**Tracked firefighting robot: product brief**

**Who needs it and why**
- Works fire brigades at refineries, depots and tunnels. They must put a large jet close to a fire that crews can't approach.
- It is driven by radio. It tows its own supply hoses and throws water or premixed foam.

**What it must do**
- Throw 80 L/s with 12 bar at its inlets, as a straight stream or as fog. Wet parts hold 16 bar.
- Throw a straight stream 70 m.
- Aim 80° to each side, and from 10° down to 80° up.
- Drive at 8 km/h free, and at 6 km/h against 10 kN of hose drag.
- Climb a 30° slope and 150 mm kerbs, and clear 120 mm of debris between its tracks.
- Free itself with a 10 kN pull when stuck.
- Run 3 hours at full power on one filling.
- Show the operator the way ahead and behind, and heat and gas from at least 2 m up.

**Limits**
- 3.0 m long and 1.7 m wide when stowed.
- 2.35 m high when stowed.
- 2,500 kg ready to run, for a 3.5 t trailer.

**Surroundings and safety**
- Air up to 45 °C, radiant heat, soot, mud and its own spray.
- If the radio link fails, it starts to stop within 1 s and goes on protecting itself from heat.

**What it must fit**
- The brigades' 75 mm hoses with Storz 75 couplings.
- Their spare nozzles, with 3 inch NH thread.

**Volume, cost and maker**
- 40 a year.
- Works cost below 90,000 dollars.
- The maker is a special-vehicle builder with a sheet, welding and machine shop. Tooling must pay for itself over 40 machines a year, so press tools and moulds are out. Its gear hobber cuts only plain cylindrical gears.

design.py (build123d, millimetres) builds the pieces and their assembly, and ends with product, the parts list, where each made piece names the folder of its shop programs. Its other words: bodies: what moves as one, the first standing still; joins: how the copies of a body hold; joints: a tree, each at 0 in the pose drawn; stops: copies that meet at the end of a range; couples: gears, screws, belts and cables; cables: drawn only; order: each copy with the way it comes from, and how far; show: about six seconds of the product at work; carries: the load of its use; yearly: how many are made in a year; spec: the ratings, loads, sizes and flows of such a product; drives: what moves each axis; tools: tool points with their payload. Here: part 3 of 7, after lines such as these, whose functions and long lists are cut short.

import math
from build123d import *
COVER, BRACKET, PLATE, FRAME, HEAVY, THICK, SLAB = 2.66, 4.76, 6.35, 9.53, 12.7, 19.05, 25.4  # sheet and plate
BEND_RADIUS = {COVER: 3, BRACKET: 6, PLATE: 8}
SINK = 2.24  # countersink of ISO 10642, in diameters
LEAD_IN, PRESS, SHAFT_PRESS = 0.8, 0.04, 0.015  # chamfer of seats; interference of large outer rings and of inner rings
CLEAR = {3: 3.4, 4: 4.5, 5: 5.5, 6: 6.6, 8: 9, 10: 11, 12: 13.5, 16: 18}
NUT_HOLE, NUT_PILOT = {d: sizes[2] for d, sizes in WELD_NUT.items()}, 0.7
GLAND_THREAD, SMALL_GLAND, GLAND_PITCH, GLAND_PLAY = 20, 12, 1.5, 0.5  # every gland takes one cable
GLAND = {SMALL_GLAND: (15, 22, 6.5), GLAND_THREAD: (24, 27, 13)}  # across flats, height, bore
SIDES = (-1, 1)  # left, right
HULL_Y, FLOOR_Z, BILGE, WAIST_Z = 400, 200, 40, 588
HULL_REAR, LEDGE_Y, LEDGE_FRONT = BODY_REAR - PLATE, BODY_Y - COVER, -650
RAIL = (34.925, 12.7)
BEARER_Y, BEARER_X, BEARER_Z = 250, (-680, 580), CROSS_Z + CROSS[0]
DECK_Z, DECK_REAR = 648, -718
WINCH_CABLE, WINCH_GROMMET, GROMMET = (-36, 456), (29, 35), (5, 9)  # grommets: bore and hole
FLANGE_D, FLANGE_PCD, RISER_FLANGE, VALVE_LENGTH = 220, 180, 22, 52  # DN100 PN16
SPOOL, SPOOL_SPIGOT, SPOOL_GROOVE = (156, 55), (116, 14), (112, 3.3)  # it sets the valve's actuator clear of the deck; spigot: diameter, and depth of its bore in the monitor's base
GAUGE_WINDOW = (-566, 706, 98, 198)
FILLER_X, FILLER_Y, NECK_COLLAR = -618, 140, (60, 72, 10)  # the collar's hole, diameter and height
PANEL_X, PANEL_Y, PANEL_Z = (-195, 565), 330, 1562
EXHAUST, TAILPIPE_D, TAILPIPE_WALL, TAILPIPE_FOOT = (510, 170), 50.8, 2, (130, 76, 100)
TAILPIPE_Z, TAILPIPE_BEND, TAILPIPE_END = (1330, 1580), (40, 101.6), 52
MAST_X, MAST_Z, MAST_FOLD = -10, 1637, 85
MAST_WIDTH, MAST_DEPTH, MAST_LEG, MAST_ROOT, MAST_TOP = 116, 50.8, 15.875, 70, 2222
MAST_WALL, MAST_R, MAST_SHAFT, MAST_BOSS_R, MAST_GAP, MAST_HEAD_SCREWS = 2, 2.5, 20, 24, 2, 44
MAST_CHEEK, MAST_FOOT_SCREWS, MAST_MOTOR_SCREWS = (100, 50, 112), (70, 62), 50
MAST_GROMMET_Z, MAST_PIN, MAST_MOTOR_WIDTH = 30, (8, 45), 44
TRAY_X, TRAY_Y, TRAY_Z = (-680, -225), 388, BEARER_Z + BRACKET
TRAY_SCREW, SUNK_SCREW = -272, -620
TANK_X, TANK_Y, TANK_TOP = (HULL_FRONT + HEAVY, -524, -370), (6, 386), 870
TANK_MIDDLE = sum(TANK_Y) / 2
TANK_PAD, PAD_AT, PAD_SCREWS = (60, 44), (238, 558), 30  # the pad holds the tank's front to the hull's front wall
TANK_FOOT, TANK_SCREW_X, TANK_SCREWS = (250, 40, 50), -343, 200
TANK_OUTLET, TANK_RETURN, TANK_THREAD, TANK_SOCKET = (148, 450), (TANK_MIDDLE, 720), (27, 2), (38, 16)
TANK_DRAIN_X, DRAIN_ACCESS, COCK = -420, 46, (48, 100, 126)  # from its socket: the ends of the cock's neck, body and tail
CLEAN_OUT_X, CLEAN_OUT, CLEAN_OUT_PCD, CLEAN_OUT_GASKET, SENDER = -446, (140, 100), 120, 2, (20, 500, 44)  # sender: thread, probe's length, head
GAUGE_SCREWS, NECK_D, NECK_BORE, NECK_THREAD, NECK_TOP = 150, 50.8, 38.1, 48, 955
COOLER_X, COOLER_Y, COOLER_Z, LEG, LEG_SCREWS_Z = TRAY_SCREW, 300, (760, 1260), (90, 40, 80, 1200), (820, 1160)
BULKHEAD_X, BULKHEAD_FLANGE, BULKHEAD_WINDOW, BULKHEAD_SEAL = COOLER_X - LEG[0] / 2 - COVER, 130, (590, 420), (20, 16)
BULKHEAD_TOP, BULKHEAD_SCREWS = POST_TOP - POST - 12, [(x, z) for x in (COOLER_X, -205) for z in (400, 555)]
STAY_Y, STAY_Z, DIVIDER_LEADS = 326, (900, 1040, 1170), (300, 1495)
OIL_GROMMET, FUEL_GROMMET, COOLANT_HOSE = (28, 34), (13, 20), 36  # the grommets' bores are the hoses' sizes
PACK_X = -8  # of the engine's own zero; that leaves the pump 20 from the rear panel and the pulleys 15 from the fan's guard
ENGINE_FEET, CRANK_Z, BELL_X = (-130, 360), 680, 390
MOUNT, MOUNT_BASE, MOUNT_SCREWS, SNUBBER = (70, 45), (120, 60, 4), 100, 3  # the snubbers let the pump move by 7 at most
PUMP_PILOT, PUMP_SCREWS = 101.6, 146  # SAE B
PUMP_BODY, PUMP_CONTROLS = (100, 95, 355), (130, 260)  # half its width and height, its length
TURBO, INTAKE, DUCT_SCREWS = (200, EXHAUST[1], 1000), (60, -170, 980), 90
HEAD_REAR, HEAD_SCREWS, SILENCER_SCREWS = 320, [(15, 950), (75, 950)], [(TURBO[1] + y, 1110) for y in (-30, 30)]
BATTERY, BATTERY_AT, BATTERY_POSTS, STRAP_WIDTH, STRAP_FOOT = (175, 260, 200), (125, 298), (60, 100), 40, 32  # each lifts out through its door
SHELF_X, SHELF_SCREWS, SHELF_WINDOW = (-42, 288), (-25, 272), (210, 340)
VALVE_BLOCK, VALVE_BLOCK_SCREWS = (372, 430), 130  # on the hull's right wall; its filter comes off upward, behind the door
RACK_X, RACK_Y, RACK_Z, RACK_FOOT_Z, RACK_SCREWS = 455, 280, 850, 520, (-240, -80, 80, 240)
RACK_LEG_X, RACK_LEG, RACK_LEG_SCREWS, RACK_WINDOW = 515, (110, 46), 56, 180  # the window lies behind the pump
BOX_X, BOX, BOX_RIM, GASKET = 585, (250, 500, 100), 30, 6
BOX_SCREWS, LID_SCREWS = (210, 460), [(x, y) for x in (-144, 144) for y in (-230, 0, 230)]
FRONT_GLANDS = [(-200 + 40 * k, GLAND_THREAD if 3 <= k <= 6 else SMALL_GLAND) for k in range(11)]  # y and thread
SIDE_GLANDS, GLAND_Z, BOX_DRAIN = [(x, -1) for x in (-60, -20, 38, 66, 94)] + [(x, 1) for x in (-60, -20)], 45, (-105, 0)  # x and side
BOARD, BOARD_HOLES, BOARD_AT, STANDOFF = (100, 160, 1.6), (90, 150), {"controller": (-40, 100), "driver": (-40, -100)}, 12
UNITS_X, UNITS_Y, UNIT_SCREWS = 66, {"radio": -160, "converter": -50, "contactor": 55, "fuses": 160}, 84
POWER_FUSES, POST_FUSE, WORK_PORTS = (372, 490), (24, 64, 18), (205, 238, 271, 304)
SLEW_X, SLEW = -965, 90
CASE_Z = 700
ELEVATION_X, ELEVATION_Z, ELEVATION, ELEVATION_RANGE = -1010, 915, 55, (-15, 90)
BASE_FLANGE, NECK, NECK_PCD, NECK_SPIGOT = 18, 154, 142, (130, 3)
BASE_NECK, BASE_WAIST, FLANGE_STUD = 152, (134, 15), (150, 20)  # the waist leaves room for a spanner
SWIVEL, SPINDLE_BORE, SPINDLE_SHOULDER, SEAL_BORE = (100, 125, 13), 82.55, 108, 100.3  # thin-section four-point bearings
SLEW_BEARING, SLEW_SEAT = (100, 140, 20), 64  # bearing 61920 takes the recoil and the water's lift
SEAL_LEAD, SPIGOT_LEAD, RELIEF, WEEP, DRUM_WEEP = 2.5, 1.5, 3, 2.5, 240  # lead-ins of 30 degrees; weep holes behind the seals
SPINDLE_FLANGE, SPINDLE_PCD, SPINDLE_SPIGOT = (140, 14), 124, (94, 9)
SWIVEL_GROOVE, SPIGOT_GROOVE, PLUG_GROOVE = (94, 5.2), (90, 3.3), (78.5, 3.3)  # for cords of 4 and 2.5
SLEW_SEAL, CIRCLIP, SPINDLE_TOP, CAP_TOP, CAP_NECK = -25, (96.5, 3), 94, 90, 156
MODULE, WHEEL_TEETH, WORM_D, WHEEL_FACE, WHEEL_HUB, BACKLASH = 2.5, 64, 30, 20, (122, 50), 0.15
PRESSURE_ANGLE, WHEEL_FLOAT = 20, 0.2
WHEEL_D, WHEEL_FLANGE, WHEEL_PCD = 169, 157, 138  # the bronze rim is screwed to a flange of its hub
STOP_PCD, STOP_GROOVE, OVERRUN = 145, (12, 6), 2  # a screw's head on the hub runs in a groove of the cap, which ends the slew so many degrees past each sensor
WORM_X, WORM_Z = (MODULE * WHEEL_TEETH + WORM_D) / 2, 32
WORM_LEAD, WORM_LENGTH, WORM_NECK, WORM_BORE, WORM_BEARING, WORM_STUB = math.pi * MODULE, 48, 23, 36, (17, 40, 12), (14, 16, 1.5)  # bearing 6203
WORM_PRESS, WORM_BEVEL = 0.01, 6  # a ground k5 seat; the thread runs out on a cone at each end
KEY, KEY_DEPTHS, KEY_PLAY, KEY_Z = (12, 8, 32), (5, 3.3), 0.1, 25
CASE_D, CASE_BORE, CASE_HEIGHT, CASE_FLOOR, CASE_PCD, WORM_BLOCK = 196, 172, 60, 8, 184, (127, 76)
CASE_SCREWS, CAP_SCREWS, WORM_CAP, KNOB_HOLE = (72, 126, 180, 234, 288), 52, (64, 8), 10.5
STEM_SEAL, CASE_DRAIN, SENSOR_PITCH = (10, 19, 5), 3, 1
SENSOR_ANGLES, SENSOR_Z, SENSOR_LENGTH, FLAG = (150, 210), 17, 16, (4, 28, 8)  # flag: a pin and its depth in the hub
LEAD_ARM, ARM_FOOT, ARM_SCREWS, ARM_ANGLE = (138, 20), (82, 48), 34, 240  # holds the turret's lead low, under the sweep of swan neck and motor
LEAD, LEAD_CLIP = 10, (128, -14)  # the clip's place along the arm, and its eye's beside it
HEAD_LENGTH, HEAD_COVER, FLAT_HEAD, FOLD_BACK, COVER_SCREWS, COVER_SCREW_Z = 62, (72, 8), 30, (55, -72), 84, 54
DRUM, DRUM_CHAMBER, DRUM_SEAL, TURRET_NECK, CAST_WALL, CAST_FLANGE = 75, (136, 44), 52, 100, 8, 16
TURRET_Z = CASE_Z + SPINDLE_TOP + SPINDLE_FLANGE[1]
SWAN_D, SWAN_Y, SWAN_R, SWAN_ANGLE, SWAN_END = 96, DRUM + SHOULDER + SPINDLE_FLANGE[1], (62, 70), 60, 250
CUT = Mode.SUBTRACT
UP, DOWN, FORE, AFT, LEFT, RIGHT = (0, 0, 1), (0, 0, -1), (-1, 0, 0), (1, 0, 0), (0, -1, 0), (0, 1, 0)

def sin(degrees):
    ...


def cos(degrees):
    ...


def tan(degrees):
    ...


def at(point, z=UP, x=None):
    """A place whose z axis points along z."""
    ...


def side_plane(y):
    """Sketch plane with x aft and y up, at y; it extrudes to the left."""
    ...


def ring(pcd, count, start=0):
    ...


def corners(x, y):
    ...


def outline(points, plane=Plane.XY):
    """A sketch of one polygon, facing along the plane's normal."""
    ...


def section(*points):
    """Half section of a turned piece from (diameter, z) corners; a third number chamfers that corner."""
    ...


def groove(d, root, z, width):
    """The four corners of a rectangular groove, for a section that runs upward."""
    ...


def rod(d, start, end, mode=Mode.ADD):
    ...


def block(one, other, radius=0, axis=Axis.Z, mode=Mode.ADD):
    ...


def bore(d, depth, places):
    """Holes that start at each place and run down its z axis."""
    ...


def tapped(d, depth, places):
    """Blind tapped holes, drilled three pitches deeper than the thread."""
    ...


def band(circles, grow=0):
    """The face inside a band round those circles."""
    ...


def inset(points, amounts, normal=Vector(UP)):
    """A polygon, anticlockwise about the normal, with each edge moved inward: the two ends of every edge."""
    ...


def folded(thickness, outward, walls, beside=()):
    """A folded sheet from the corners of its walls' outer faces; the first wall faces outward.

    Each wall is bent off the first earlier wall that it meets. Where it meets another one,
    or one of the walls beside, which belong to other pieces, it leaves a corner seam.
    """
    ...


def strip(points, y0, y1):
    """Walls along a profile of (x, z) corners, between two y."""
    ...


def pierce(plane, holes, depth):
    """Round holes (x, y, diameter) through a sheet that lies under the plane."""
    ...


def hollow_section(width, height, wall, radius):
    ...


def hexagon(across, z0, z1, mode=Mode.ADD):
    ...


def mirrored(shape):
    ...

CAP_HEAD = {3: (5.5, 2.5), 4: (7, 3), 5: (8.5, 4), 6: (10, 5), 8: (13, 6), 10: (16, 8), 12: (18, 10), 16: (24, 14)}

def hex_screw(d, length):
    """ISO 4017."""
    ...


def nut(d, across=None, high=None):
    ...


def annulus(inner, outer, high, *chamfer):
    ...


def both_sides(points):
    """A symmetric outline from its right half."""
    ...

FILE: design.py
# ================================================================ mast, about its pivot; x aft, y up, z across
def make_mast_root():
    half = MAST_WIDTH / 2
    with BuildPart() as part:
        with BuildSketch():
            Circle(MAST_BOSS_R)
            Polygon((MAST_BOSS_R, 0), (MAST_BOSS_R, 14), (half, 44), (half, MAST_ROOT), (-half, MAST_ROOT), (-half, 44), (-MAST_BOSS_R, 14), (-MAST_BOSS_R, 0), align=None)
            Circle(MAST_SHAFT / 2, mode=CUT)
        extrude(amount=MAST_DEPTH / 2, both=True)
        fillet([e for e in part.edges().filter_by(Axis.Z) if abs(e.center().Y - 14) < 0.01], 12)
        bore(MAST_PIN[0], 2 * MAST_BOSS_R, [at((-MAST_BOSS_R, 0, 0), FORE)])
    return part.part


def make_mast_leg():
    with BuildPart() as part:
        extrude(hollow_section(MAST_LEG, MAST_DEPTH, MAST_WALL, MAST_R), amount=MAST_TOP - FRAME - MAST_Z - MAST_ROOT)
        bore(GROMMET[1], MAST_WALL, [at((0, -MAST_DEPTH / 2, MAST_GROMMET_Z), LEFT)])  # cable way
    return part.part


def make_mast_top():
    with BuildPart() as part:
        with BuildSketch():
            RectangleRounded(MAST_WIDTH, MAST_DEPTH, MAST_R)
            with GridLocations(MAST_HEAD_SCREWS, 0, 2, 1):
                Circle(CLEAR[6] / 2, mode=CUT)
            with Locations(((MAST_WIDTH - MAST_LEG) / 2, 0)):
                Circle(CLEAR[8] / 2, mode=CUT)  # cable way
        extrude(amount=FRAME)
    return part.part


def make_sensor_head():
    with BuildPart() as part:
        block((-58, -28, 0), (58, 28, 150), 3)
        for z, d in ((112, 34), (66, 26)):
            rod(d, (-58, 0, z), (-54, 0, z), CUT)
        for z in (18, 26, 34):
            block((-58, -16, z), (-55, 16, z + 3), mode=CUT)
        tapped(6, 12, [at((side * MAST_HEAD_SCREWS / 2, 0, 0), DOWN) for side in SIDES])
    return part.part


def make_mast_cheek():
    """Its inner face lies at x = 0, its foot points to +x."""
    (width, foot, high), axis = MAST_CHEEK, MAST_Z - PANEL_Z
    cheek = [(0, y, z) for y, z in both_sides([(width / 2, 0), (width / 2, high - 30), (width / 2 - 16, high)])]
    with BuildPart() as part:
        add(folded(PLATE, FORE, [cheek, *strip([(0, 0), (foot, 0)], -width / 2, width / 2)]))
        pierce(Plane.YZ.offset(PLATE), [(0, axis, MAST_SHAFT + 3)] + [(y, axis + z, 5) for y, z in corners(MAST_MOTOR_SCREWS, MAST_MOTOR_SCREWS)], PLATE)
        pierce(Plane.XY.offset(PLATE), [(MAST_FOOT_SCREWS[1] - MAST_DEPTH / 2 - MAST_GAP, side * MAST_FOOT_SCREWS[0] / 2, CLEAR[8]) for side in SIDES], PLATE)
    return part.part


def make_mast_bush():
    """Flanged polymer bush; the flange stands on z = 0."""
    running, pressed, flange = MAST_SHAFT + 0.05, MAST_SHAFT + 3.06, MAST_GAP - 0.3
    with BuildPart() as part:
        revolve(section((running, -PLATE), (pressed, -PLATE, 0.4), (pressed, 0), (32, 0), (32, flange), (running, flange)), Axis.Z)
    return part.part


def make_mast_motor():
    """z runs from the cheek outward."""
    with BuildPart() as part:
        block((-33, -33, 0), (33, 33, MAST_MOTOR_WIDTH), 6)
        rod(42, (30, 0, MAST_MOTOR_WIDTH / 2), (150, 0, MAST_MOTOR_WIDTH / 2))
        rod(MAST_SHAFT + 0.1, (0, 0, 0), (0, 0, 30), CUT)
        bore(CLEAR[5], MAST_MOTOR_WIDTH, [Pos(x, y, MAST_MOTOR_WIDTH) for x, y in corners(MAST_MOTOR_SCREWS, MAST_MOTOR_SCREWS)])
    return part.part

def make_mast_motor_shaft():
    """A cross pin takes the mast's torque."""
    span = MAST_DEPTH + 2 * (MAST_GAP + PLATE)
    with BuildPart() as part:
        revolve(section((0, -span - 2), (MAST_SHAFT - 0.04, -span - 2, 1), (MAST_SHAFT - 0.04, 30), (0, 30)), Axis.Z)
        rod(MAST_PIN[0], (-MAST_SHAFT, 0, -span / 2), (MAST_SHAFT, 0, -span / 2), CUT)
    return part.part


# ================================================================ power plant and electrics
TANK_SCREWS_Y = [side * TANK_MIDDLE + end * TANK_SCREWS / 2 for side in SIDES for end in SIDES]
STRAP_SPAN = BATTERY[1] + 2 * COVER + STRAP_FOOT + 4
BATTERY_SCREWS = [(BATTERY_AT[0] + end * STRAP_SPAN / 2, side * BATTERY_AT[1]) for side in SIDES for end in SIDES]
MOUNT_SCREWS_X = [PACK_X + x + end * MOUNT_SCREWS / 2 for x in ENGINE_FEET for end in SIDES]
RACK_FEET_X = [RACK_LEG_X + end * RACK_LEG_SCREWS / 2 for end in SIDES]


def tray(thickness, plane, width, height, depth, rim=0):
    """An open box with welded corners; its floor's outer face lies in the plane, its walls run back from it."""
    floor = [(-width / 2, -height / 2), (width / 2, -height / 2), (width / 2, height / 2), (-width / 2, height / 2)]
    edges = list(zip(floor, [*floor[1:], floor[0]]))
    walls = [[(*p, 0) for p in floor]] + [[(*a, 0), (*b, 0), (*b, -depth), (*a, -depth)] for a, b in edges]
    if rim:
        outer = inset([Vector(p) for p in floor], [-rim] * 4)
        walls += [[(*a, -depth), (*b, -depth), (d.X, d.Y, -depth), (c.X, c.Y, -depth)] for (a, b), (c, d) in zip(edges, outer)]
    return folded(thickness, plane.z_dir, [[plane.from_local_coords(p) for p in wall] for wall in walls])


def shelf(span, screws, nuts):
    """A plate across both bearers."""
    block((span[0], -TRAY_Y, 0), (span[1], TRAY_Y, BRACKET), 10)
    pierce(Plane.XY.offset(BRACKET), [(x, side * BEARER_Y, CLEAR[10]) for x in screws for side in SIDES] + [(x, y, NUT_HOLE[8]) for x, y in nuts], BRACKET)


def tank_drains():
    """The holes in tray and hull under the tanks' drain plugs."""
    return [(TANK_DRAIN_X, side * TANK_MIDDLE, DRAIN_ACCESS) for side in SIDES]


def make_tank_tray():
    """Its sunk screws lie under the tanks."""
    with BuildPart() as part:
        shelf(TRAY_X, [TRAY_SCREW], [(TANK_SCREW_X, y) for y in TANK_SCREWS_Y])
        pierce(Plane.XY.offset(BRACKET), tank_drains(), BRACKET)
        with Locations(*[(SUNK_SCREW, side * BEARER_Y, BRACKET) for side in SIDES]):
            CounterSinkHole(CLEAR[6] / 2, SINK * 6 / 2, counter_sink_angle=90)
    return part.part


def tank_half(x, way, depth):
    """With the robot's x; y runs from the tank's middle, z from its floor."""
    high = TANK_TOP - TRAY_Z
    add(tray(COVER, Plane((x, 0, high / 2), RIGHT, way), TANK_Y[1] - TANK_Y[0], high, depth))


def make_tank_front():
    """Of the left tank, which holds the hydraulic oil."""
    with BuildPart() as part:
        tank_half(TANK_X[0], FORE, TANK_X[1] - TANK_X[0])
        pierce(Plane.XY.offset(TANK_TOP - TRAY_Z), [(FILLER_X, TANK_MIDDLE - FILLER_Y, NECK_BORE)], COVER)
        pierce(side_plane(TANK_MIDDLE - TANK_Y[1]), [(GAUGE_WINDOW[0], GAUGE_WINDOW[1] - TRAY_Z + end * GAUGE_SCREWS / 2, NUT_HOLE[10]) for end in SIDES], COVER)
    return part.part


def make_tank_front_right():
    return mirrored(make_tank_front())


def make_tank_back():
    """Of the left tank."""
    with BuildPart() as part:
        tank_half(TANK_X[2], AFT, TANK_X[2] - TANK_X[1])
        pierce(Plane.YZ.offset(TANK_X[2]), [(TANK_MIDDLE - y, z - TRAY_Z, TANK_THREAD[0]) for y, z in (TANK_OUTLET, TANK_RETURN)], COVER)
        pierce(Plane.XY.offset(COVER), [(TANK_DRAIN_X, 0, TANK_THREAD[0])], COVER)
        pierce(Plane.XY.offset(TANK_TOP - TRAY_Z), [(CLEAN_OUT_X, 0, CLEAN_OUT[1])], COVER)
    return part.part


def make_tank_back_right():
    return mirrored(make_tank_back())


def make_tank_pad():
    with BuildPart() as part:
        with BuildSketch():
            RectangleRounded(*TANK_PAD, 8)
            with GridLocations(PAD_SCREWS, 0, 2, 1):
                Circle(10 / 2, mode=CUT)
        extrude(amount=HEAVY)
    return part.part


def clean_out_disc(inner, screw, thickness):
    with BuildPart() as part:
        with BuildSketch():
            Circle(CLEAN_OUT[0] / 2)
            Circle(inner / 2, mode=CUT)
            with Locations(*ring(CLEAN_OUT_PCD, 6, 30)):
                Circle(screw / 2, mode=CUT)
        extrude(amount=thickness)
    return part.part


def make_tank_ring():
    """Welded round the opening through which the tank is cleaned."""
    return clean_out_disc(CLEAN_OUT[1], 6, HEAVY)


def make_tank_gasket():
    return clean_out_disc(CLEAN_OUT[1], CLEAR[6], CLEAN_OUT_GASKET)


def make_tank_cover():
    return clean_out_disc(SENDER[0], CLEAR[6], PLATE)


def make_level_sender():
    """Its probe reads the tank's whole depth."""
    thread, probe, head = SENDER
    with BuildPart() as part:
        revolve(section((0, -probe), (12, -probe, 1), (12, -12), (thread, -12, 1), (thread, 8), (head, 8), (head, 24, 3), (0, 24)), Axis.Z)
        hexagon(30, 0, 8)
    return part.part


def make_tank_plug():
    """DIN 908, with its sealing ring."""
    with BuildPart() as part:
        revolve(section((0, -TANK_SOCKET[1]), (TANK_THREAD[0], -TANK_SOCKET[1], 1), (TANK_THREAD[0], 0), (32, 0), (32, 4, 0.5), (0, 4)), Axis.Z)
        hexagon(12, -5, 4, CUT)
    return part.part


def outlet_cock(tail):
    """Its neck passes the bulkhead, so that its lever lies in the engine bay; drawn open."""
    neck, body, end = COCK
    with BuildPart() as part:
        revolve(section((0, -TANK_SOCKET[1]), (TANK_THREAD[0], -TANK_SOCKET[1], 1), (TANK_THREAD[0], 0), (OIL_GROMMET[0], 0), (OIL_GROMMET[0], neck), (44, neck + 12), (44, body, 4),
                        (tail, body), (tail, end), (0, end)), Axis.Z)
        hexagon(36, neck, neck + 12)
        rod(12, (0, 0, body - 20), (34, 0, body - 20))
        block((30, -9, body - 30), (34, 9, body + 40), 4, Axis.X)
        Hole(tail / 2 - 1.5)
    return part.part


def make_tank_foot():
    length, reach, high = TANK_FOOT
    with BuildPart() as part:
        add(folded(BRACKET, DOWN, strip([(reach, 0), (0, 0), (0, high)], -length / 2, length / 2)))
        pierce(Plane.XY.offset(BRACKET), [(TANK_SCREW_X - TANK_X[2], end * TANK_SCREWS / 2, CLEAR[8]) for end in SIDES], BRACKET)
    return part.part


def make_filler_neck():
    high, inner = NECK_TOP - TANK_TOP, NECK_BORE
    with BuildPart() as part:
        revolve(section((inner, 0), (NECK_D, 0), (NECK_D, high - 24), (NECK_THREAD - 3, high - 24), (NECK_THREAD - 3, high - 20), (NECK_THREAD, high - 20), (NECK_THREAD, high, 1), (inner, high, 0.5)), Axis.Z)
    return part.part


def make_neck_collar():
    """Closes the step cover round the filler neck."""
    hole, d, high = NECK_COLLAR
    with BuildPart() as part:
        revolve(section((NECK_D, -COVER - 2), (hole + 2, -COVER - 2), (hole + 2, -COVER), (hole, -COVER), (hole, 0), (d, 0), (d, high, high / 2), (NECK_D, high)), Axis.Z)
    return part.part


def make_filler_cap():
    with BuildPart() as part:
        revolve(section((NECK_THREAD, -16), (62, -16), (80, -10), (84, -4), (84, 10), (70, 16), (0, 17), (0, 0), (NECK_THREAD, 0)), Axis.Z)
        with PolarLocations(45, 10):
            Cylinder(6, 40, mode=CUT)
    return part.part


def make_level_gauge():
    with BuildPart() as part:
        block((-GAUGE_SCREWS / 2 - 14, -20, 0), (GAUGE_SCREWS / 2 + 14, 20, 8), 12)
        block((12 - GAUGE_SCREWS / 2, -9, 8), (GAUGE_SCREWS / 2 - 12, 9, 13), 4)
        bore(CLEAR[10], 8, [Pos(end * GAUGE_SCREWS / 2, 0, 8) for end in SIDES])
    return part.part


def make_gauge_screw():
    """Hollow: it lets the tank's liquid into the gauge."""
    with BuildPart() as part:
        add(hex_screw(10, 20))
        rod(4, (0, 0, -20), (0, 0, -2), CUT)
        rod(3, (-5, 0, -4), (5, 0, -4), CUT)
    return part.part


def make_cooler_leg():
    """A channel whose back lies at x = 0; its foot points the other way."""
    width, flange, foot, top = LEG
    high, start = top - TRAY_Z, 34
    back = [(0, y, z) for y, z in both_sides([(width / 2 - 14, BRACKET), (width / 2 - 14, start - 10), (width / 2, start), (width / 2, high)])]
    flanges = [[(0, s * width / 2, start), (flange, s * width / 2, start), (flange, s * width / 2, high), (0, s * width / 2, high)] for s in SIDES]
    sole = strip([(0, BRACKET), (-foot, BRACKET)], 14 - width / 2, width / 2 - 14)
    with BuildPart() as part:
        add(folded(BRACKET, FORE, [back, *flanges, *sole]))
        pierce(Plane.YZ.offset(BRACKET), [(0, z - TRAY_Z, CLEAR[8]) for z in LEG_SCREWS_Z], BRACKET)
        pierce(Plane.XY.offset(BRACKET), [(BEARER_Y - COOLER_Y, 0, CLEAR[10])], BRACKET)
        pierce(side_plane(-width / 2), [(STAY_Y - COOLER_Y, z - TRAY_Z, 6) for z in STAY_Z], width)
    return part.part


def tank_hoses():
    """Where the outlets and the returns of the oil tank and of the fuel tank pass the bulkhead: y, z and hole."""
    return [(y, z, hole) for (y, z), (_, hole) in zip(both_sides([TANK_OUTLET])[::-1] + both_sides([TANK_RETURN])[::-1], [OIL_GROMMET] * 3 + [FUEL_GROMMET])]


def make_bulkhead():
    """Shuts the engine bay off from the cowl, but for the cooler's window, and stays the cooler's legs against the hull."""
    y, back, face = HULL_Y - PLATE, BULKHEAD_X + BULKHEAD_FLANGE, Plane.YZ.offset(BULKHEAD_X + COVER)
    flanges = [[(x, side * y, z) for x, z in ((BULKHEAD_X, TRAY_Z), (back, TRAY_Z), (back, BULKHEAD_TOP), (BULKHEAD_X, BULKHEAD_TOP))] for side in SIDES]
    with BuildPart() as part:
        add(folded(COVER, FORE, strip([(BULKHEAD_X, TRAY_Z), (BULKHEAD_X, BULKHEAD_TOP), (back, BULKHEAD_TOP)], -y, y) + flanges))
        with BuildSketch(face):
            with Locations((0, sum(COOLER_Z) / 2)):
                RectangleRounded(*BULKHEAD_WINDOW, 10)
        extrude(amount=-COVER, mode=CUT)
        pierce(face, tank_hoses() + [(side * STAY_Y, z, CLEAR[6]) for side in SIDES for z in STAY_Z], COVER)
        pierce(side_plane(-y), [(x, z, CLEAR[8]) for x, z in BULKHEAD_SCREWS], 2 * y)
    return part.part


def make_bulkhead_seal():
    """Runs over the bulkhead's flanges; the hood's front posts and beam squeeze it by a quarter."""
    (width, thick), y, foot = BULKHEAD_SEAL, HULL_Y - PLATE, WAIST_Z + RAIL[1] + 1
    with BuildPart() as part:
        block((-width / 2, -y - thick, foot), (width / 2, y + thick, BULKHEAD_TOP + thick))
        block((-width / 2, -y, foot), (width / 2, y, BULKHEAD_TOP), mode=CUT)
    return part.part


def make_cooler():
    """Radiator and oil cooler side by side, with shroud and finger guard. The fan draws fresh air through doors and hatch, and blows it forward out of the cowl."""
    low, high = COOLER_Z
    middle = (low + high) / 2
    with BuildPart() as part:
        block((-36, -COOLER_Y, low + 20), (36, COOLER_Y, high - 20))
        for z in (low, high - 50):
            block((-LEG[0] / 2, -COOLER_Y, z), (LEG[0] / 2, COOLER_Y, z + 50), 10, Axis.Y)
        for k in range(-13, 14):
            block((-36, 20 * k - 4, low + 60), (-26, 20 * k + 4, high - 60), mode=CUT)
        rod(410, (36, 0, middle), (86, 0, middle))
        rod(396, (46, 0, middle), (86, 0, middle), CUT)
        rod(120, (36, 0, middle), (104, 0, middle))
        with Locations(Pos(68, 0, middle) * Rot(0, 90, 0)):
            with PolarLocations(120, 7):
                Box(136, 56, 3, rotation=(25, 0, 0))
        with BuildSketch(Plane.YZ.offset(86).shift_origin((86, 0, middle))):
            for radius in range(204, 60, -12):
                Circle(radius)
                Circle(radius - 3, mode=CUT)
            with PolarLocations(0, 2, 45, 180):
                Rectangle(404, 6)
        extrude(amount=3)
        rod(44, (0, 0, high), (0, 0, high + 26))
        for side, hose in zip(SIDES, (OIL_GROMMET[0], COOLANT_HOSE)):
            for z in (low + 25, high - 25):
                rod(hose - 8, (0, side * 250, z), (76, side * 250, z))
        tapped(8, 14, [at((0, side * COOLER_Y, z), (0, side, 0)) for side in SIDES for z in LEG_SCREWS_Z])
    return part.part


def make_engine_mount():
    """Its cap is captive on the base, and meets it after the snubbers' travel, whichever way it moves."""
    (d, high), (length, width, thick) = MOUNT, MOUNT_BASE
    rim = thick + SNUBBER
    with BuildPart() as part:
        block((-length / 2, -width / 2, 0), (length / 2, width / 2, thick), 12)
        revolve(section((0, thick), (d - 14, thick), (d - 14, high - 14), (d - 14 + 2 * SNUBBER, high - 14), (d - 14 + 2 * SNUBBER, rim), (d, rim), (d, high, 4), (0, high)), Axis.Z)
        bore(CLEAR[10], thick, [Pos(x, y, thick) for x, y in pair(MOUNT_SCREWS)])
        tapped(10, 16, [Pos(0, 0, high)])
    return part.part


def behind_head(spots, off=0):
    return [at((HEAD_REAR + off, y, z), AFT) for y, z in spots]


def make_engine():
    """Four cylinders with turbocharger; the flywheel is aft, and the rear feet stand on its housing."""
    foot = BEARER_Z + MOUNT[1]
    with BuildPart() as part:
        block((-110, -115, 420), (300, 115, 580), 30, Axis.X)
        block((-130, -135, 570), (330, 135, 900), 16, Axis.X)
        block((-120, -105, 900), (HEAD_REAR, 105, 1000), 10)
        block((-105, -75, 1000), (305, 75, 1062), 24, Axis.X)
        rod(50, (-50, 0, 1062), (-50, 0, 1084))
        rod(380, (330, 0, CRANK_Z), (BELL_X, 0, CRANK_Z))
        rod(150, (-160, 0, CRANK_Z), (-130, 0, CRANK_Z))
        rod(110, (-160, 0, 850), (-130, 0, 850))
        rod(125, (-150, 174, 830), (0, 174, 830))
        rod(84, (130, -163, 660), (332, -163, 660))
        rod(70, (60, 168, 620), (60, 168, 740))
        block((-60, -205, 770), (110, -130, 880), 10)
        rod(56, (-80, 128, 940), (280, 128, 940))
        rod(120, (TURBO[0] - 70, TURBO[1], 925), (TURBO[0] + 60, TURBO[1], 925))
        rod(64, (-80, -130, 935), (280, -130, 935))
        for x, y, z in (TURBO, INTAKE):
            rod(56, (x, y, 925), (x, y, z))
            block((x - 58, y - 32, z - 18), (x + 58, y + 32, z), 14)
            tapped(8, 13, [Pos(x + end * DUCT_SCREWS / 2, y, z) for end in SIDES])
        for x in ENGINE_FEET:
            for side in SIDES:
                block((x - 35, side * 180, foot), (x + 35, side * (BEARER_Y + 35), foot + 12), 10)
                block((x - 30, side * 180, foot), (x + 30, side * 196, 600))
                block((x - 30, side * 120, 580), (x + 30, side * 196, 604))
        bore(CLEAR[10], 12, [Pos(x, side * BEARER_Y, foot + 12) for x in ENGINE_FEET for side in SIDES])
        rod(PUMP_PILOT + 0.05, (BELL_X - 12, 0, CRANK_Z), (BELL_X, 0, CRANK_Z), CUT)
        rod(22.4, (BELL_X - 45, 0, CRANK_Z), (BELL_X, 0, CRANK_Z), CUT)
        tapped(12, 24, [at((BELL_X, side * PUMP_SCREWS / 2, CRANK_Z), AFT) for side in SIDES])
        tapped(10, 18, behind_head(HEAD_SCREWS))
    return part.part


def make_pump():
    """Along x from its mounting face; both rotary groups lie back to back in one housing."""
    # Its splined shaft and the engine's coupling are drawn plain
    half, high, length = PUMP_BODY
    with BuildPart() as part:
        rod(22.2, (-41, 0, 0), (0, 0, 0))
        rod(PUMP_PILOT - 0.05, (-9.5, 0, 0), (0, 0, 0))
        block((0, -88, -55), (16, 88, 55), 40, Axis.X)
        block((16, -60, -80), (80, 60, 80), 18, Axis.X)
        block((80, -half, -high), (length - 35, half, high), 18, Axis.X)
        for x in PUMP_CONTROLS:
            block((x - 35, -40, high), (x + 35, 40, high + 36), 6)
            rod(34, (x, -78, high + 18), (x, 78, high + 18))
        for x in WORK_PORTS:
            rod(28, (x, -half - 16, -45), (x, half + 16, -45))
        rod(120, (length - 35, 0, 0), (length, 0, 0))
        bore(CLEAR[12], 16, [at((16, side * PUMP_SCREWS / 2, 0), AFT) for side in SIDES])
    return part.part


def duct_foot(high):
    """Flange and lower pipe of the silencer and the air filter."""
    block((-58, -32, 0), (58, 32, 10), 14)
    rod(54, (0, 0, 0), (0, 0, high))
    bore(CLEAR[8], 10, [Pos(end * DUCT_SCREWS / 2, 0, 10) for end in SIDES])


def silencer_foot():
    return [Pos(-Vector(TURBO)) * place for place in behind_head(SILENCER_SCREWS)]


def make_silencer():
    """Its foot carries it; the bellows keep its weight off the turbocharger."""
    outlet, top, foot = EXHAUST[0] - PACK_X - TURBO[0], TAILPIPE_Z[0] + 50 - TURBO[2], HEAD_REAR - TURBO[0]
    with BuildPart() as part:
        duct_foot(200)
        revolve(section((0, 50), *[corner for z in range(50, 120, 10) for corner in ((54, z), (66, z + 5))], (54, 120), (0, 120)), Axis.Z)
        revolve(Pos(0, 0, 230) * Rot(0, 90, 0) * section((0, -70), (170, -70, 14), (170, outlet + 60, 14), (0, outlet + 60)), Axis((0, 0, 230), AFT))
        rod(TAILPIPE_D + 5, (outlet, 0, 230), (outlet, 0, top))
        bore(TAILPIPE_D + 0.4, 60, [Pos(outlet, 0, top)])
        block((foot - 10, -50, 90), (foot, 50, 190), 8, Axis.X)
        bore(8, 10, silencer_foot())
    return part.part


def make_silencer_bracket():
    """Stands on the rear face of the cylinder head."""
    (y0, low), (y1, _), (y2, high), (y3, _) = *HEAD_SCREWS, *SILENCER_SCREWS
    with BuildPart() as part:
        with BuildSketch(Plane.YZ.offset(HEAD_REAR)):
            add(band([(y0, low, 25), (y1, low, 25), (y3, high, 25), (y2, high, 25)]))
            for d, spots in ((10, HEAD_SCREWS), (8, SILENCER_SCREWS)):
                with Locations(*spots):
                    Circle(CLEAR[d] / 2, mode=CUT)
        extrude(amount=PLATE)
    return part.part


def make_air_filter():
    with BuildPart() as part:
        duct_foot(170)
        revolve(Pos(0, 0, 200) * Rot(0, 90, 0) * section((0, -110), (150, -110, 10), (150, 170), (166, 170), (166, 230, 12), (0, 230)), Axis((0, 0, 200), AFT))
        rod(56, (120, 0, 200), (120, 0, 310))
        rod(100, (120, 0, 305), (120, 0, 330))
    return part.part


def make_battery_shelf():
    """The engine's sump is drained through its window."""
    middle, (length, width) = sum(SHELF_X) / 2, SHELF_WINDOW
    with BuildPart() as part:
        shelf(SHELF_X, SHELF_SCREWS, BATTERY_SCREWS)
        block((middle - length / 2, -width / 2, 0), (middle + length / 2, width / 2, BRACKET), 30, mode=CUT)
    return part.part


def make_battery():
    (x, y, z), (across, along) = BATTERY, BATTERY_POSTS
    with BuildPart() as part:
        block((-x / 2, -y / 2, 0), (x / 2, y / 2, z), 6)
        for end in SIDES:
            rod(18, (-across, end * along, z), (-across, end * along, z + 18))
    return part.part


def make_post_fuse():
    """Clamps on a battery's post, which stands at the origin."""
    width, length, high = POST_FUSE
    with BuildPart() as part:
        block((-width / 2, -14, 2), (width / 2, 14, high), 5)
        block((-width / 2, 10, high - 6), (width / 2, length - 14, high + 18), 5)
        Hole(17.96 / 2)
    return part.part


def make_battery_strap():
    """Runs along x; two arms hook over the battery's long sides."""
    (reach, half), high, edge = (size / 2 + COVER + 3 for size in BATTERY[:2]), BATTERY[2] + COVER, STRAP_WIDTH / 2
    quarter = [(half, edge), (edge, edge), (edge, reach)]
    top = [(x, y, high) for x, y in both_sides([(x, -y) for x, y in quarter[::-1]] + quarter)]
    leg = strip([(half, high), (half, COVER), (half + STRAP_FOOT - 5, COVER)], -edge, edge)
    hooks = [[(x, side * reach, z) for x, z in both_sides([(edge, high - STRAP_FOOT), (edge, high)])] for side in SIDES]
    with BuildPart() as part:
        add(folded(COVER, UP, [top, *leg, *[[(-x, y, z) for x, y, z in wall] for wall in leg], *hooks]))
        pierce(Plane.XY.offset(COVER), [(end * STRAP_SPAN / 2, 0, CLEAR[8]) for end in SIDES], COVER)
    return part.part


def make_valve_block():
    """z runs off the wall, y up; coil and filter stand on it."""
    with BuildPart() as part:
        block((-78, -36, 0), (78, 36, 12), 6)
        block((-52, -40, 0), (52, 40, 72), 3)
        rod(36, (-28, 40, 40), (-28, 100, 40))
        rod(48, (24, 40, 40), (24, 150, 40))
        bore(CLEAR[8], 12, [Pos(end * VALVE_BLOCK_SCREWS / 2, 0, 12) for end in SIDES])
    return part.part


def make_control_rack():
    top, back = strip([(RACK_X, RACK_Z), (HULL_REAR, RACK_Z), (HULL_REAR, RACK_FOOT_Z)], -RACK_Y, RACK_Y)
    ribs = [[(RACK_X, y, RACK_Z), (HULL_REAR, y, RACK_Z), (HULL_REAR, y, RACK_Z - 60), (RACK_X, y, RACK_Z - 36)] for y in (-RACK_Y, RACK_Y)]
    with BuildPart() as part:
        add(folded(BRACKET, UP, [top, back, *ribs]))
        pierce(Plane.XY.offset(RACK_Z), [(BOX_X + x, y, NUT_HOLE[6]) for x, y in corners(*BOX_SCREWS)] + [(BOX_X + x, y, CLEAR[12]) for x, y in unit_holes()], BRACKET)
        pierce(Plane.YZ.offset(HULL_REAR), [(y, RACK_FOOT_Z + 25, NUT_HOLE[8]) for y in RACK_SCREWS], BRACKET)
        pierce(Plane.XY.offset(RACK_Z), [(x, side * BEARER_Y, 18) for x in RACK_FEET_X for side in SIDES] + [(BOX_X + BOX_DRAIN[0], BOX_DRAIN[1], 24)], BRACKET)  # for the legs' screws and the box's drain
        block((HULL_REAR - BRACKET, -RACK_WINDOW / 2, CRANK_Z - RACK_WINDOW / 2), (HULL_REAR, RACK_WINDOW / 2, CRANK_Z + RACK_WINDOW / 2), 40, Axis.X, CUT)
    return part.part


def make_rack_leg():
    """A channel whose back lies at x = 0; it is welded inside the rack's rib, and its foot is screwed to the bearer."""
    (width, depth), high = RACK_LEG, RACK_Z - BRACKET - BEND_RADIUS[BRACKET] - 1 - BEARER_Z
    back, foot = strip([(0, high), (0, 0), (depth, 0)], -width / 2, width / 2)
    flanges = [[(x, side * width / 2, z) for x, z in ((0, 0), (depth, 0), (depth, high), (0, high))] for side in SIDES]
    with BuildPart() as part:
        add(folded(BRACKET, FORE, [back, foot, *flanges]))
        with BuildSketch():
            with Locations(*[(RACK_Y - BRACKET - BEARER_Y, end * RACK_LEG_SCREWS / 2) for end in SIDES]):
                SlotOverall(CLEAR[10] + 4, CLEAR[10], rotation=90)
        extrude(amount=BRACKET, mode=CUT)
    return part.part


def board_holes():
    return [(bx + x, by + y) for bx, by in BOARD_AT.values() for x, y in corners(*BOARD_HOLES)]


def unit_holes():
    return [(UNITS_X + end * UNIT_SCREWS / 2, y) for y in UNITS_Y.values() for end in SIDES]


def box_glands(thread):
    """On the outside of the control box's walls."""
    front = [at((-BOX[0] / 2, y, GLAND_Z), FORE) for y, its in FRONT_GLANDS if its == thread]
    return front + [at((x, side * BOX[1] / 2, GLAND_Z), (0, side, 0)) for x, side in SIDE_GLANDS if thread == SMALL_GLAND]


def make_control_box():
    with BuildPart() as part:
        add(tray(COVER, Plane((0, 0, 0), AFT, DOWN), *BOX[:2], BOX[2] - COVER, BOX_RIM))
        holes = [(x, y, CLEAR[6]) for x, y in corners(*BOX_SCREWS)] + [(x, y, 4.2) for x, y in board_holes()] + [(x, y, NUT_HOLE[4]) for x, y in unit_holes()]
        pierce(Plane.XY.offset(COVER), holes + [(*BOX_DRAIN, SMALL_GLAND + GLAND_PLAY)], COVER)
        pierce(Plane.XY.offset(BOX[2]), [(x, y, NUT_HOLE[5]) for x, y in LID_SCREWS], COVER)
        for thread in GLAND:
            bore(thread + GLAND_PLAY, COVER, box_glands(thread))
    return part.part


def lid_blank(hole):
    with BuildSketch() as sketch:
        RectangleRounded(BOX[0] + 2 * BOX_RIM, BOX[1] + 2 * BOX_RIM, 8)
        with Locations(*LID_SCREWS):
            Circle(hole / 2, mode=CUT)
    return sketch.sketch


def make_control_lid():
    with BuildPart() as part:
        extrude(lid_blank(CLEAR[5]), amount=COVER)
    return part.part


def make_lid_gasket():
    """The lid squeezes it by a third, until it bears on the nuts of the rim."""
    with BuildPart() as part:
        with BuildSketch():
            add(lid_blank(12))
            RectangleRounded(*BOX[:2], 6, mode=CUT)
        extrude(amount=GASKET)
    return part.part


def make_board():
    with BuildPart() as part:
        with BuildSketch():
            Rectangle(*BOARD[:2])
            with Locations(*corners(*BOARD_HOLES)):
                Circle(3.2 / 2, mode=CUT)
        extrude(amount=BOARD[2])
    return part.part


def make_controller_board():
    return make_board()


def make_driver_board():
    return make_board()


def box_unit(width, high, can=0):
    """A small unit that two M4 screws hold by its foot."""
    with BuildPart() as part:
        block((-UNIT_SCREWS / 2 - 6, -width / 2, 0), (UNIT_SCREWS / 2 + 6, width / 2, 3.5), 4)
        if can:
            rod(can, (0, 0, 0), (0, 0, high - 10))
            for end in SIDES:
                rod(8, (0, end * 14, 0), (0, end * 14, high))
        else:
            block((6 - UNIT_SCREWS / 2, -width / 2, 0), (UNIT_SCREWS / 2 - 6, width / 2, high), 3)
            for k in range(-2, 3):
                block((12 * k - 3, -width, high - 6), (12 * k + 3, width, high), mode=CUT)
        bore(CLEAR[4], 3.5, [Pos(end * UNIT_SCREWS / 2, 0, 3.5) for end in SIDES])
    return part.part


def make_gland(thread):
    across, high, inner = GLAND[thread]
    with BuildPart() as part:
        revolve(section((0, -9), (thread, -9), (thread, 8), (across - 1, 8), (across - 1, high - 7), (inner + 3, high), (0, high)), Axis.Z)
        hexagon(across, 0, 5)
        bore(inner, high + 9, [Pos(0, 0, high)])
    return part.part


def make_box_drain():
    """Lets out what condenses, and lets no spray in."""
    with BuildPart() as part:
        revolve(section((4, -9), (SMALL_GLAND, -9), (SMALL_GLAND, 0), (4, 0)), Axis.Z)
        hexagon(17, 0, 8)
        rod(4, (0, 0, 0), (0, 0, 5), CUT)
        rod(2.5, (0, -10, 3.5), (0, 10, 3.5), CUT)
        rod(2, (0, -10, -COVER - 1), (0, 10, -COVER - 1), CUT)
    return part.part


def make_drain_nut():
    with BuildPart() as part:
        add(nut(SMALL_GLAND, 17, 5))
        block((-1.5, -10, 0), (1.5, 10, 2), mode=CUT)
    return part.part


# ================================================================ monitor
LOWER_SEAT, UPPER_SEAT, SPINDLE_D = -SWIVEL[2], SLEW_SEAT + SLEW_BEARING[2], SWIVEL[0] + SHAFT_PRESS
SPINDLE_END = -DRUM - WHEEL_HUB[1] - WHEEL_FLOAT  # the plug bottoms on it, and does not load the bearings
KEY_ANGLE = 120 - ELEVATION  # of the elevation wheel's key, so that a window of the spindle faces down at mid travel
# Where the flags stand on the slew wheel and on the elevation wheel: each meets its sensor at one end of the range.
FLAG_ANGLES = [[a + limit for a, limit in zip(SENSOR_ANGLES, limits)] for limits in ((-SLEW, SLEW), [limit - ELEVATION - KEY_ANGLE for limit in ELEVATION_RANGE])]
DRUM_AT = (ELEVATION_X - SLEW_X, ELEVATION_Z - TURRET_Z)
ARM_SEAT = Pos(0, 0, SPINDLE_TOP + SPINDLE_FLANGE[1] / 2) * Rot(0, 0, ARM_ANGLE)
SWAN_SLANT = (SWAN_Y + CAST_FLANGE - 4 + SWAN_R[0] - sum(SWAN_R) * (1 - cos(SWAN_ANGLE))) / sin(SWAN_ANGLE)


def neck_screws(z, way=UP):
    return [at((x, y, z), way) for x, y in ring(NECK_PCD, 6, 30)]


def case_screws(z):
    return [Pos(CASE_PCD / 2 * cos(a), CASE_PCD / 2 * sin(a), z) for a in CASE_SCREWS]


def spindle_screws(z, way=UP):
    return [at((x, y, z), way) for x, y in ring(SPINDLE_PCD, 6, 30)]


def arm_screws(x):
    return [at((x, side * ARM_SCREWS / 2, 0), AFT) for side in SIDES]


def lead_in(d, z, length):
    """Two corners of a bore's mouth at z, over which an O-ring slides in."""
    return (d + 2 * abs(length) * tan(30), z), (d, z + length)


def spigot_bore(face):
    """Takes a spindle's sealed spigot."""
    d, depth = SPINDLE_SPIGOT
    revolve(face * section((0, 0), *lead_in(d, 0, -SPIGOT_LEAD), (d, -depth), (0, -depth)), Axis(face), mode=CUT)


def make_flange_screw():
    """Stud DIN 939; its short end goes into the riser's flange, under z = 0."""
    length, end = FLANGE_STUD
    with BuildPart() as part:
        revolve(section((0, -end), (16, -end, 1.2), (16, length, 1.2), (0, length)), Axis.Z)
    return part.part

def make_monitor_base():
    """DN100 PN16 flange and the lower half of the slew swivel."""
    deck, (spigot, proud), (waist, high), relief = DECK_Z - CASE_Z, NECK_SPIGOT, BASE_WAIST, LOWER_SEAT - 5
    socket, depth = SPOOL_SPIGOT
    with BuildPart() as part:
        revolve(section((SEAL_BORE, deck + depth), (socket, deck + depth), *lead_in(socket, deck, SPIGOT_LEAD)[::-1], (FLANGE_D, deck, 1), (FLANGE_D, deck + BASE_FLANGE, 1.5),
                        (waist, deck + BASE_FLANGE), (waist, deck + BASE_FLANGE + high), (BASE_NECK, deck + BASE_FLANGE + high),
                        (BASE_NECK, 0, 0.5), (spigot - 0.1, 0), (spigot - 0.1, proud, 0.5), (SWIVEL[1] - PRESS, proud, 0.5), (SWIVEL[1] - PRESS, LOWER_SEAT),
                        (SWIVEL[1] - 8, LOWER_SEAT), (SWIVEL[1] - 8, relief), *lead_in(SEAL_BORE, relief, -SEAL_LEAD)), Axis.Z)
        bore(WEEP, (BASE_NECK - SWIVEL[1]) / 2 + 5, [at((BASE_NECK / 2, 0, (LOWER_SEAT + relief) / 2), AFT)])
        bore(CLEAR[16], BASE_FLANGE, [Pos(x, y, deck + BASE_FLANGE) for x, y in ring(FLANGE_PCD, 8, 22.5)])
        tapped(6, 13.6, neck_screws(0))
    return part.part


def make_gear_case():
    """The wheel turns about z, the worm lies along y."""
    reach, half = WORM_BLOCK
    with BuildPart() as part:
        with BuildSketch() as plan:
            Circle(CASE_D / 2)
            Rectangle(reach, 2 * half, align=(Align.MIN, Align.CENTER))
            fillet([v for v in plan.vertices() if v.X > reach - 1], 4)
            fillet([v for v in plan.vertices() if 1 < v.X < reach - 10], 12)
        extrude(amount=CASE_HEIGHT)
        bore(CASE_BORE, CASE_HEIGHT - CASE_FLOOR, [Pos(0, 0, CASE_HEIGHT)])
        Hole(NECK_SPIGOT[0] / 2)
        bore(CLEAR[6], CASE_FLOOR, neck_screws(CASE_FLOOR))
        tapped(6, 14, case_screws(CASE_HEIGHT))
        ends = [at((WORM_X, side * half, WORM_Z), (0, side, 0)) for side in SIDES]
        bore(WORM_BORE, 2 * half, ends[:1])
        bore(*WORM_BEARING[1:], ends)
        tapped(5, 12, [end * Pos(x, y) for end in ends for x, y in ring(CAP_SCREWS, 4, 45)])
        bore(8, (CASE_D - CASE_BORE) / 2 + 1, [Rot(0, 0, a) * at((CASE_D / 2, 0, SENSOR_Z), AFT) for a in SENSOR_ANGLES])
        tapped(5, 8, [at((reach, side * COVER_SCREWS / 2, COVER_SCREW_Z), AFT) for side in SIDES])
        bore(8, reach - WORM_X, [at((reach, 0, WORM_Z), AFT)])
        bore(CASE_DRAIN, (CASE_D - CASE_BORE) / 2 + 1, [at((0, -CASE_D / 2, CASE_FLOOR + CASE_DRAIN), LEFT)])
    return part.part


def gap_edge(radius, z, side):
    """Where a flank of the gap that faces +x lies at that radius, z above the worm's axis: as far round as the worm's thread sweeps."""
    pitch, reach, angles = MODULE * WHEEL_TEETH / 2, math.sqrt(radius**2 - throat(z, 1.25)**2), []
    for y in (reach * k / 30 for k in range(-30, 31)):
        x = math.sqrt(radius**2 - y**2)
        half = WORM_LEAD / 2 + BACKLASH - worm_gap(math.hypot(WORM_X - x, z))
        flank = side * half + WORM_LEAD * math.atan2(z, WORM_X - x) / (2 * math.pi)
        angles.append(side * (math.atan2(y, x) - (y - flank) / pitch))
    return Vector(radius, 0, z).rotate(Axis.Z, side * math.degrees(max(angles)))


def throat(z, modules):
    """The wheel's radius where it lies so many modules outside the worm's pitch cylinder, z above the worm's axis."""
    return WORM_X - math.sqrt((WORM_D / 2 + modules * MODULE)**2 - z**2)


def tooth_ring(z):
    """A section through the wheel's teeth, z above the worm's axis."""
    root, foot, tip = throat(z, 1.25), throat(z, 1), min(throat(z, -1), WHEEL_D / 2)
    down, up = ([gap_edge(r, z, side) for r in (foot, (foot + tip) / 2, tip)][::side] for side in SIDES)
    floor = Vector(root, 0, z).rotate(Axis.Z, math.degrees(math.atan2(down[2].Y + up[0].Y, down[2].X + up[0].X)))
    edges = []
    for k in range(WHEEL_TEETH):
        gap = [p.rotate(Axis.Z, 360 * k / WHEEL_TEETH) for p in (*down, floor, *up, down[0].rotate(Axis.Z, 360 / WHEEL_TEETH))]
        edges += [Edge.make_three_point_arc(*gap[n:n + 3]) for n in (0, 2, 4)] + [Edge.make_line(*gap[6:])]
    return Wire(edges)


def wheel_screws(z, way=UP):
    return [at((x, y, z), way) for x, y in ring(WHEEL_PCD, 6, 30)]


def stop_screw():
    """On the hub's flange, opposite the key."""
    return Pos(-STOP_PCD / 2, 0, WHEEL_HUB[1] - 1.5)


def flag_place(angle):
    return Rot(0, 0, angle) * at((WHEEL_HUB[0] / 2, 0, SENSOR_Z), AFT)


def make_worm_wheel():
    """A throated rim, which meets the worm along lines: 220 MPa at the rated 150 N m and 315 at the peak, where its bronze bears 425."""
    with BuildPart() as part:
        add(Pos(0, 0, WORM_Z) * Solid.make_loft([tooth_ring(k * WHEEL_FACE / 4) for k in range(-2, 3)]))
        Hole(WHEEL_HUB[0] / 2 + 0.025)
        bore(CLEAR[5], WHEEL_FACE, wheel_screws(WORM_Z + WHEEL_FACE / 2))
    return part.part


def make_wheel_hub():
    (hub, high), step, inner, seat = WHEEL_HUB, SPINDLE_SHOULDER, SWIVEL[0] + 0.1, WORM_Z + WHEEL_FACE / 2
    with BuildPart() as part:
        revolve(section((inner, 0, 0.5), (step, 0), (step, 1.5), (hub, 1.5, 0.5), (hub, seat), (WHEEL_FLANGE, seat, 0.5), (WHEEL_FLANGE, high - 1.5, 0.5), (step, high - 1.5), (step, high), (inner, high)), Axis.Z)
        block((0, -(KEY[0] + KEY_PLAY) / 2, 0), (SWIVEL[0] / 2 + KEY_DEPTHS[1], (KEY[0] + KEY_PLAY) / 2, high), mode=CUT)
        bore(5, high - seat, wheel_screws(high))
        bore(6, high - seat, [stop_screw()])
        bore(FLAG[0] + 0.1, FLAG[2], [flag_place(a) for angles in FLAG_ANGLES for a in angles])
    return part.part


def worm_blank(stock=0):
    """Along z, with that much stock a side on its bearing seats; the motor's end is +z."""
    (seat, _, width), half, (stub, length, _) = WORM_BEARING, WORM_BLOCK[1], WORM_STUB
    tip, thread, seat = WORM_D + 2 * MODULE, WORM_LENGTH / 2, seat + WORM_PRESS + 2 * stock
    with BuildPart() as part:
        revolve(section((0, -half), (seat, -half, LEAD_IN + stock), (seat, width - half), (WORM_NECK, width - half), (WORM_NECK, -thread), (tip, WORM_BEVEL - thread), (tip, thread - WORM_BEVEL),
                        (WORM_NECK, thread), (WORM_NECK, half - width), (seat, half - width), (seat, half, 0.5 + stock), (stub - 0.03, half), (stub - 0.03, half + length, LEAD_IN), (0, half + length)), Axis.Z)
    return part.part


def worm_gap(radius):
    """Half the gap between two turns."""
    return (WORM_LEAD / 2 + BACKLASH) / 2 + (radius - WORM_D / 2) * tan(PRESSURE_ANGLE)


def make_worm():
    """One start, right-handed; a tooth faces -x at its middle."""
    root, tip, (stub, length, flat), half = WORM_D / 2 - 1.25 * MODULE, WORM_D / 2 + MODULE + 0.5, WORM_STUB, WORM_BLOCK[1]
    with BuildPart() as part:
        add(worm_blank())
        turn = sweep(outline([(root, -worm_gap(root)), (tip, -worm_gap(tip)), (tip, worm_gap(tip)), (root, worm_gap(root))], Plane.XZ),
                     Edge.make_helix(WORM_LEAD, WORM_LEAD, WORM_D / 2), is_frenet=True, mode=Mode.PRIVATE)
        for k in range(-4, 4):
            add(Pos(0, 0, k * WORM_LEAD) * turn, mode=CUT)
        block((stub / 2 - flat, -stub, half + 2), (stub, stub, half + length), mode=CUT)
        tapped(8, 14, [at((0, 0, -half), DOWN)])
    return part.part


def screwed_disc(d, thick, hole, recess=0):
    with BuildPart() as part:
        inner = [(hole, 1), (recess, 1), (recess, 0)] if recess else [(hole, 0)]
        revolve(section(*inner, (d, 0), (d, thick, 1.5), (hole, thick)), Axis.Z)
        bore(CLEAR[5], thick, [Pos(x, y, thick) for x, y in ring(CAP_SCREWS, 4, 45)])
    return part.part


def make_worm_cap():
    with BuildPart() as part:
        add(screwed_disc(*WORM_CAP, KNOB_HOLE, 32))
        bore(*STEM_SEAL[1:], [Pos(0, 0, WORM_CAP[1])])
    return part.part


def make_head_cover():
    return screwed_disc(*HEAD_COVER, 0)


def spindle_head(shoulder, z):
    """Shoulder, flange and sealed spigot of a spindle; the flange begins at z."""
    (flange, thick), (spigot, proud), (root, width) = SPINDLE_FLANGE, SPINDLE_SPIGOT, SPIGOT_GROOVE
    top = z + thick
    return [(SPINDLE_D, shoulder), (SPINDLE_SHOULDER, shoulder), (SPINDLE_SHOULDER, z), (flange, z, 0.5), (flange, top, 0.5), (spigot - 0.1, top), *groove(spigot - 0.1, root, top + proud / 2, width),
            (spigot - 0.1, top + proud - 0.5, 0.5), (SPINDLE_BORE, top + proud - 0.5)]


def spindle_features(flange_z, key_z):
    with Locations(*spindle_screws(flange_z, DOWN)):
        CounterSinkHole(CLEAR[6] / 2, SINK * 6 / 2, SPINDLE_FLANGE[1], 90)
    with BuildSketch(Plane((SWIVEL[0] / 2 - KEY_DEPTHS[0], 0, key_z), UP, AFT)) as slot:
        SlotOverall(KEY[2], KEY[0])
    extrude(slot.sketch, amount=10, mode=CUT)


def make_slew_spindle():
    d, (clip, width) = SPINDLE_D, CIRCLIP
    with BuildPart() as part:
        revolve(section((SPINDLE_BORE, SLEW_SEAL - 8), (d, SLEW_SEAL - 8, 1.5), *groove(d, SWIVEL_GROOVE[0], SLEW_SEAL, SWIVEL_GROOVE[1]),
                        *groove(d, clip, LOWER_SEAT - width / 2 - 0.075, width + 0.15), *spindle_head(UPPER_SEAT, SPINDLE_TOP)), Axis.Z)
        spindle_features(SPINDLE_TOP, KEY_Z)
        tapped(5, 15, [ARM_SEAT * place for place in arm_screws(SPINDLE_FLANGE[0] / 2)])
    return part.part


def make_lead_arm():
    """Its foot fits the rim of the slew spindle's flange."""
    (reach, width), (foot, span) = LEAD_ARM, ARM_FOOT
    with BuildPart() as part:
        with BuildSketch() as arm:
            add(outline([(0, -span / 2), (foot, -span / 2), (foot, span / 2), (0, span / 2)]))
            RectangleRounded(2 * reach, width, 6)
            split(bisect_by=Plane.YZ)
            Circle(SPINDLE_FLANGE[0] / 2, mode=CUT)
            fillet([v for v in arm.vertices() if abs(v.X - foot) < 0.01], 2)
        extrude(amount=HEAVY / 2, both=True)
        bore(CLEAR[5], foot, arm_screws(foot))
        bore(5, HEAVY, [Pos(LEAD_CLIP[0], 0, HEAVY / 2)])
    return part.part


def make_lead_clip():
    """About its screw; the lead runs along x."""
    eye, r = LEAD_CLIP[1], LEAD / 2 + 2
    with BuildPart() as part:
        block((-7.5, eye, 0), (7.5, 7.5, 2))
        rod(2 * r - 0.2, (-7.5, eye, r), (7.5, eye, r))
        rod(LEAD, (-7.5, eye, r), (7.5, eye, r), CUT)
        bore(CLEAR[5], 2, [Pos(0, 0, 2)])
    return part.part


def make_slew_spacer():
    """Between the wheel and the upper bearing."""
    return annulus(SWIVEL[0] + 0.2, SPINDLE_SHOULDER, SLEW_SEAT - WHEEL_HUB[1])


def stop_groove():
    radius, width = STOP_PCD / 2, STOP_GROOVE[0]
    half = SLEW + OVERRUN - math.degrees((width - CAP_HEAD[6][0]) / 2 / radius)
    with BuildSketch() as sketch:
        with BuildLine(mode=Mode.PRIVATE):
            way = CenterArc((0, 0), radius, 180 - half, 2 * half)
        SlotArc(way, width)
    return sketch.sketch
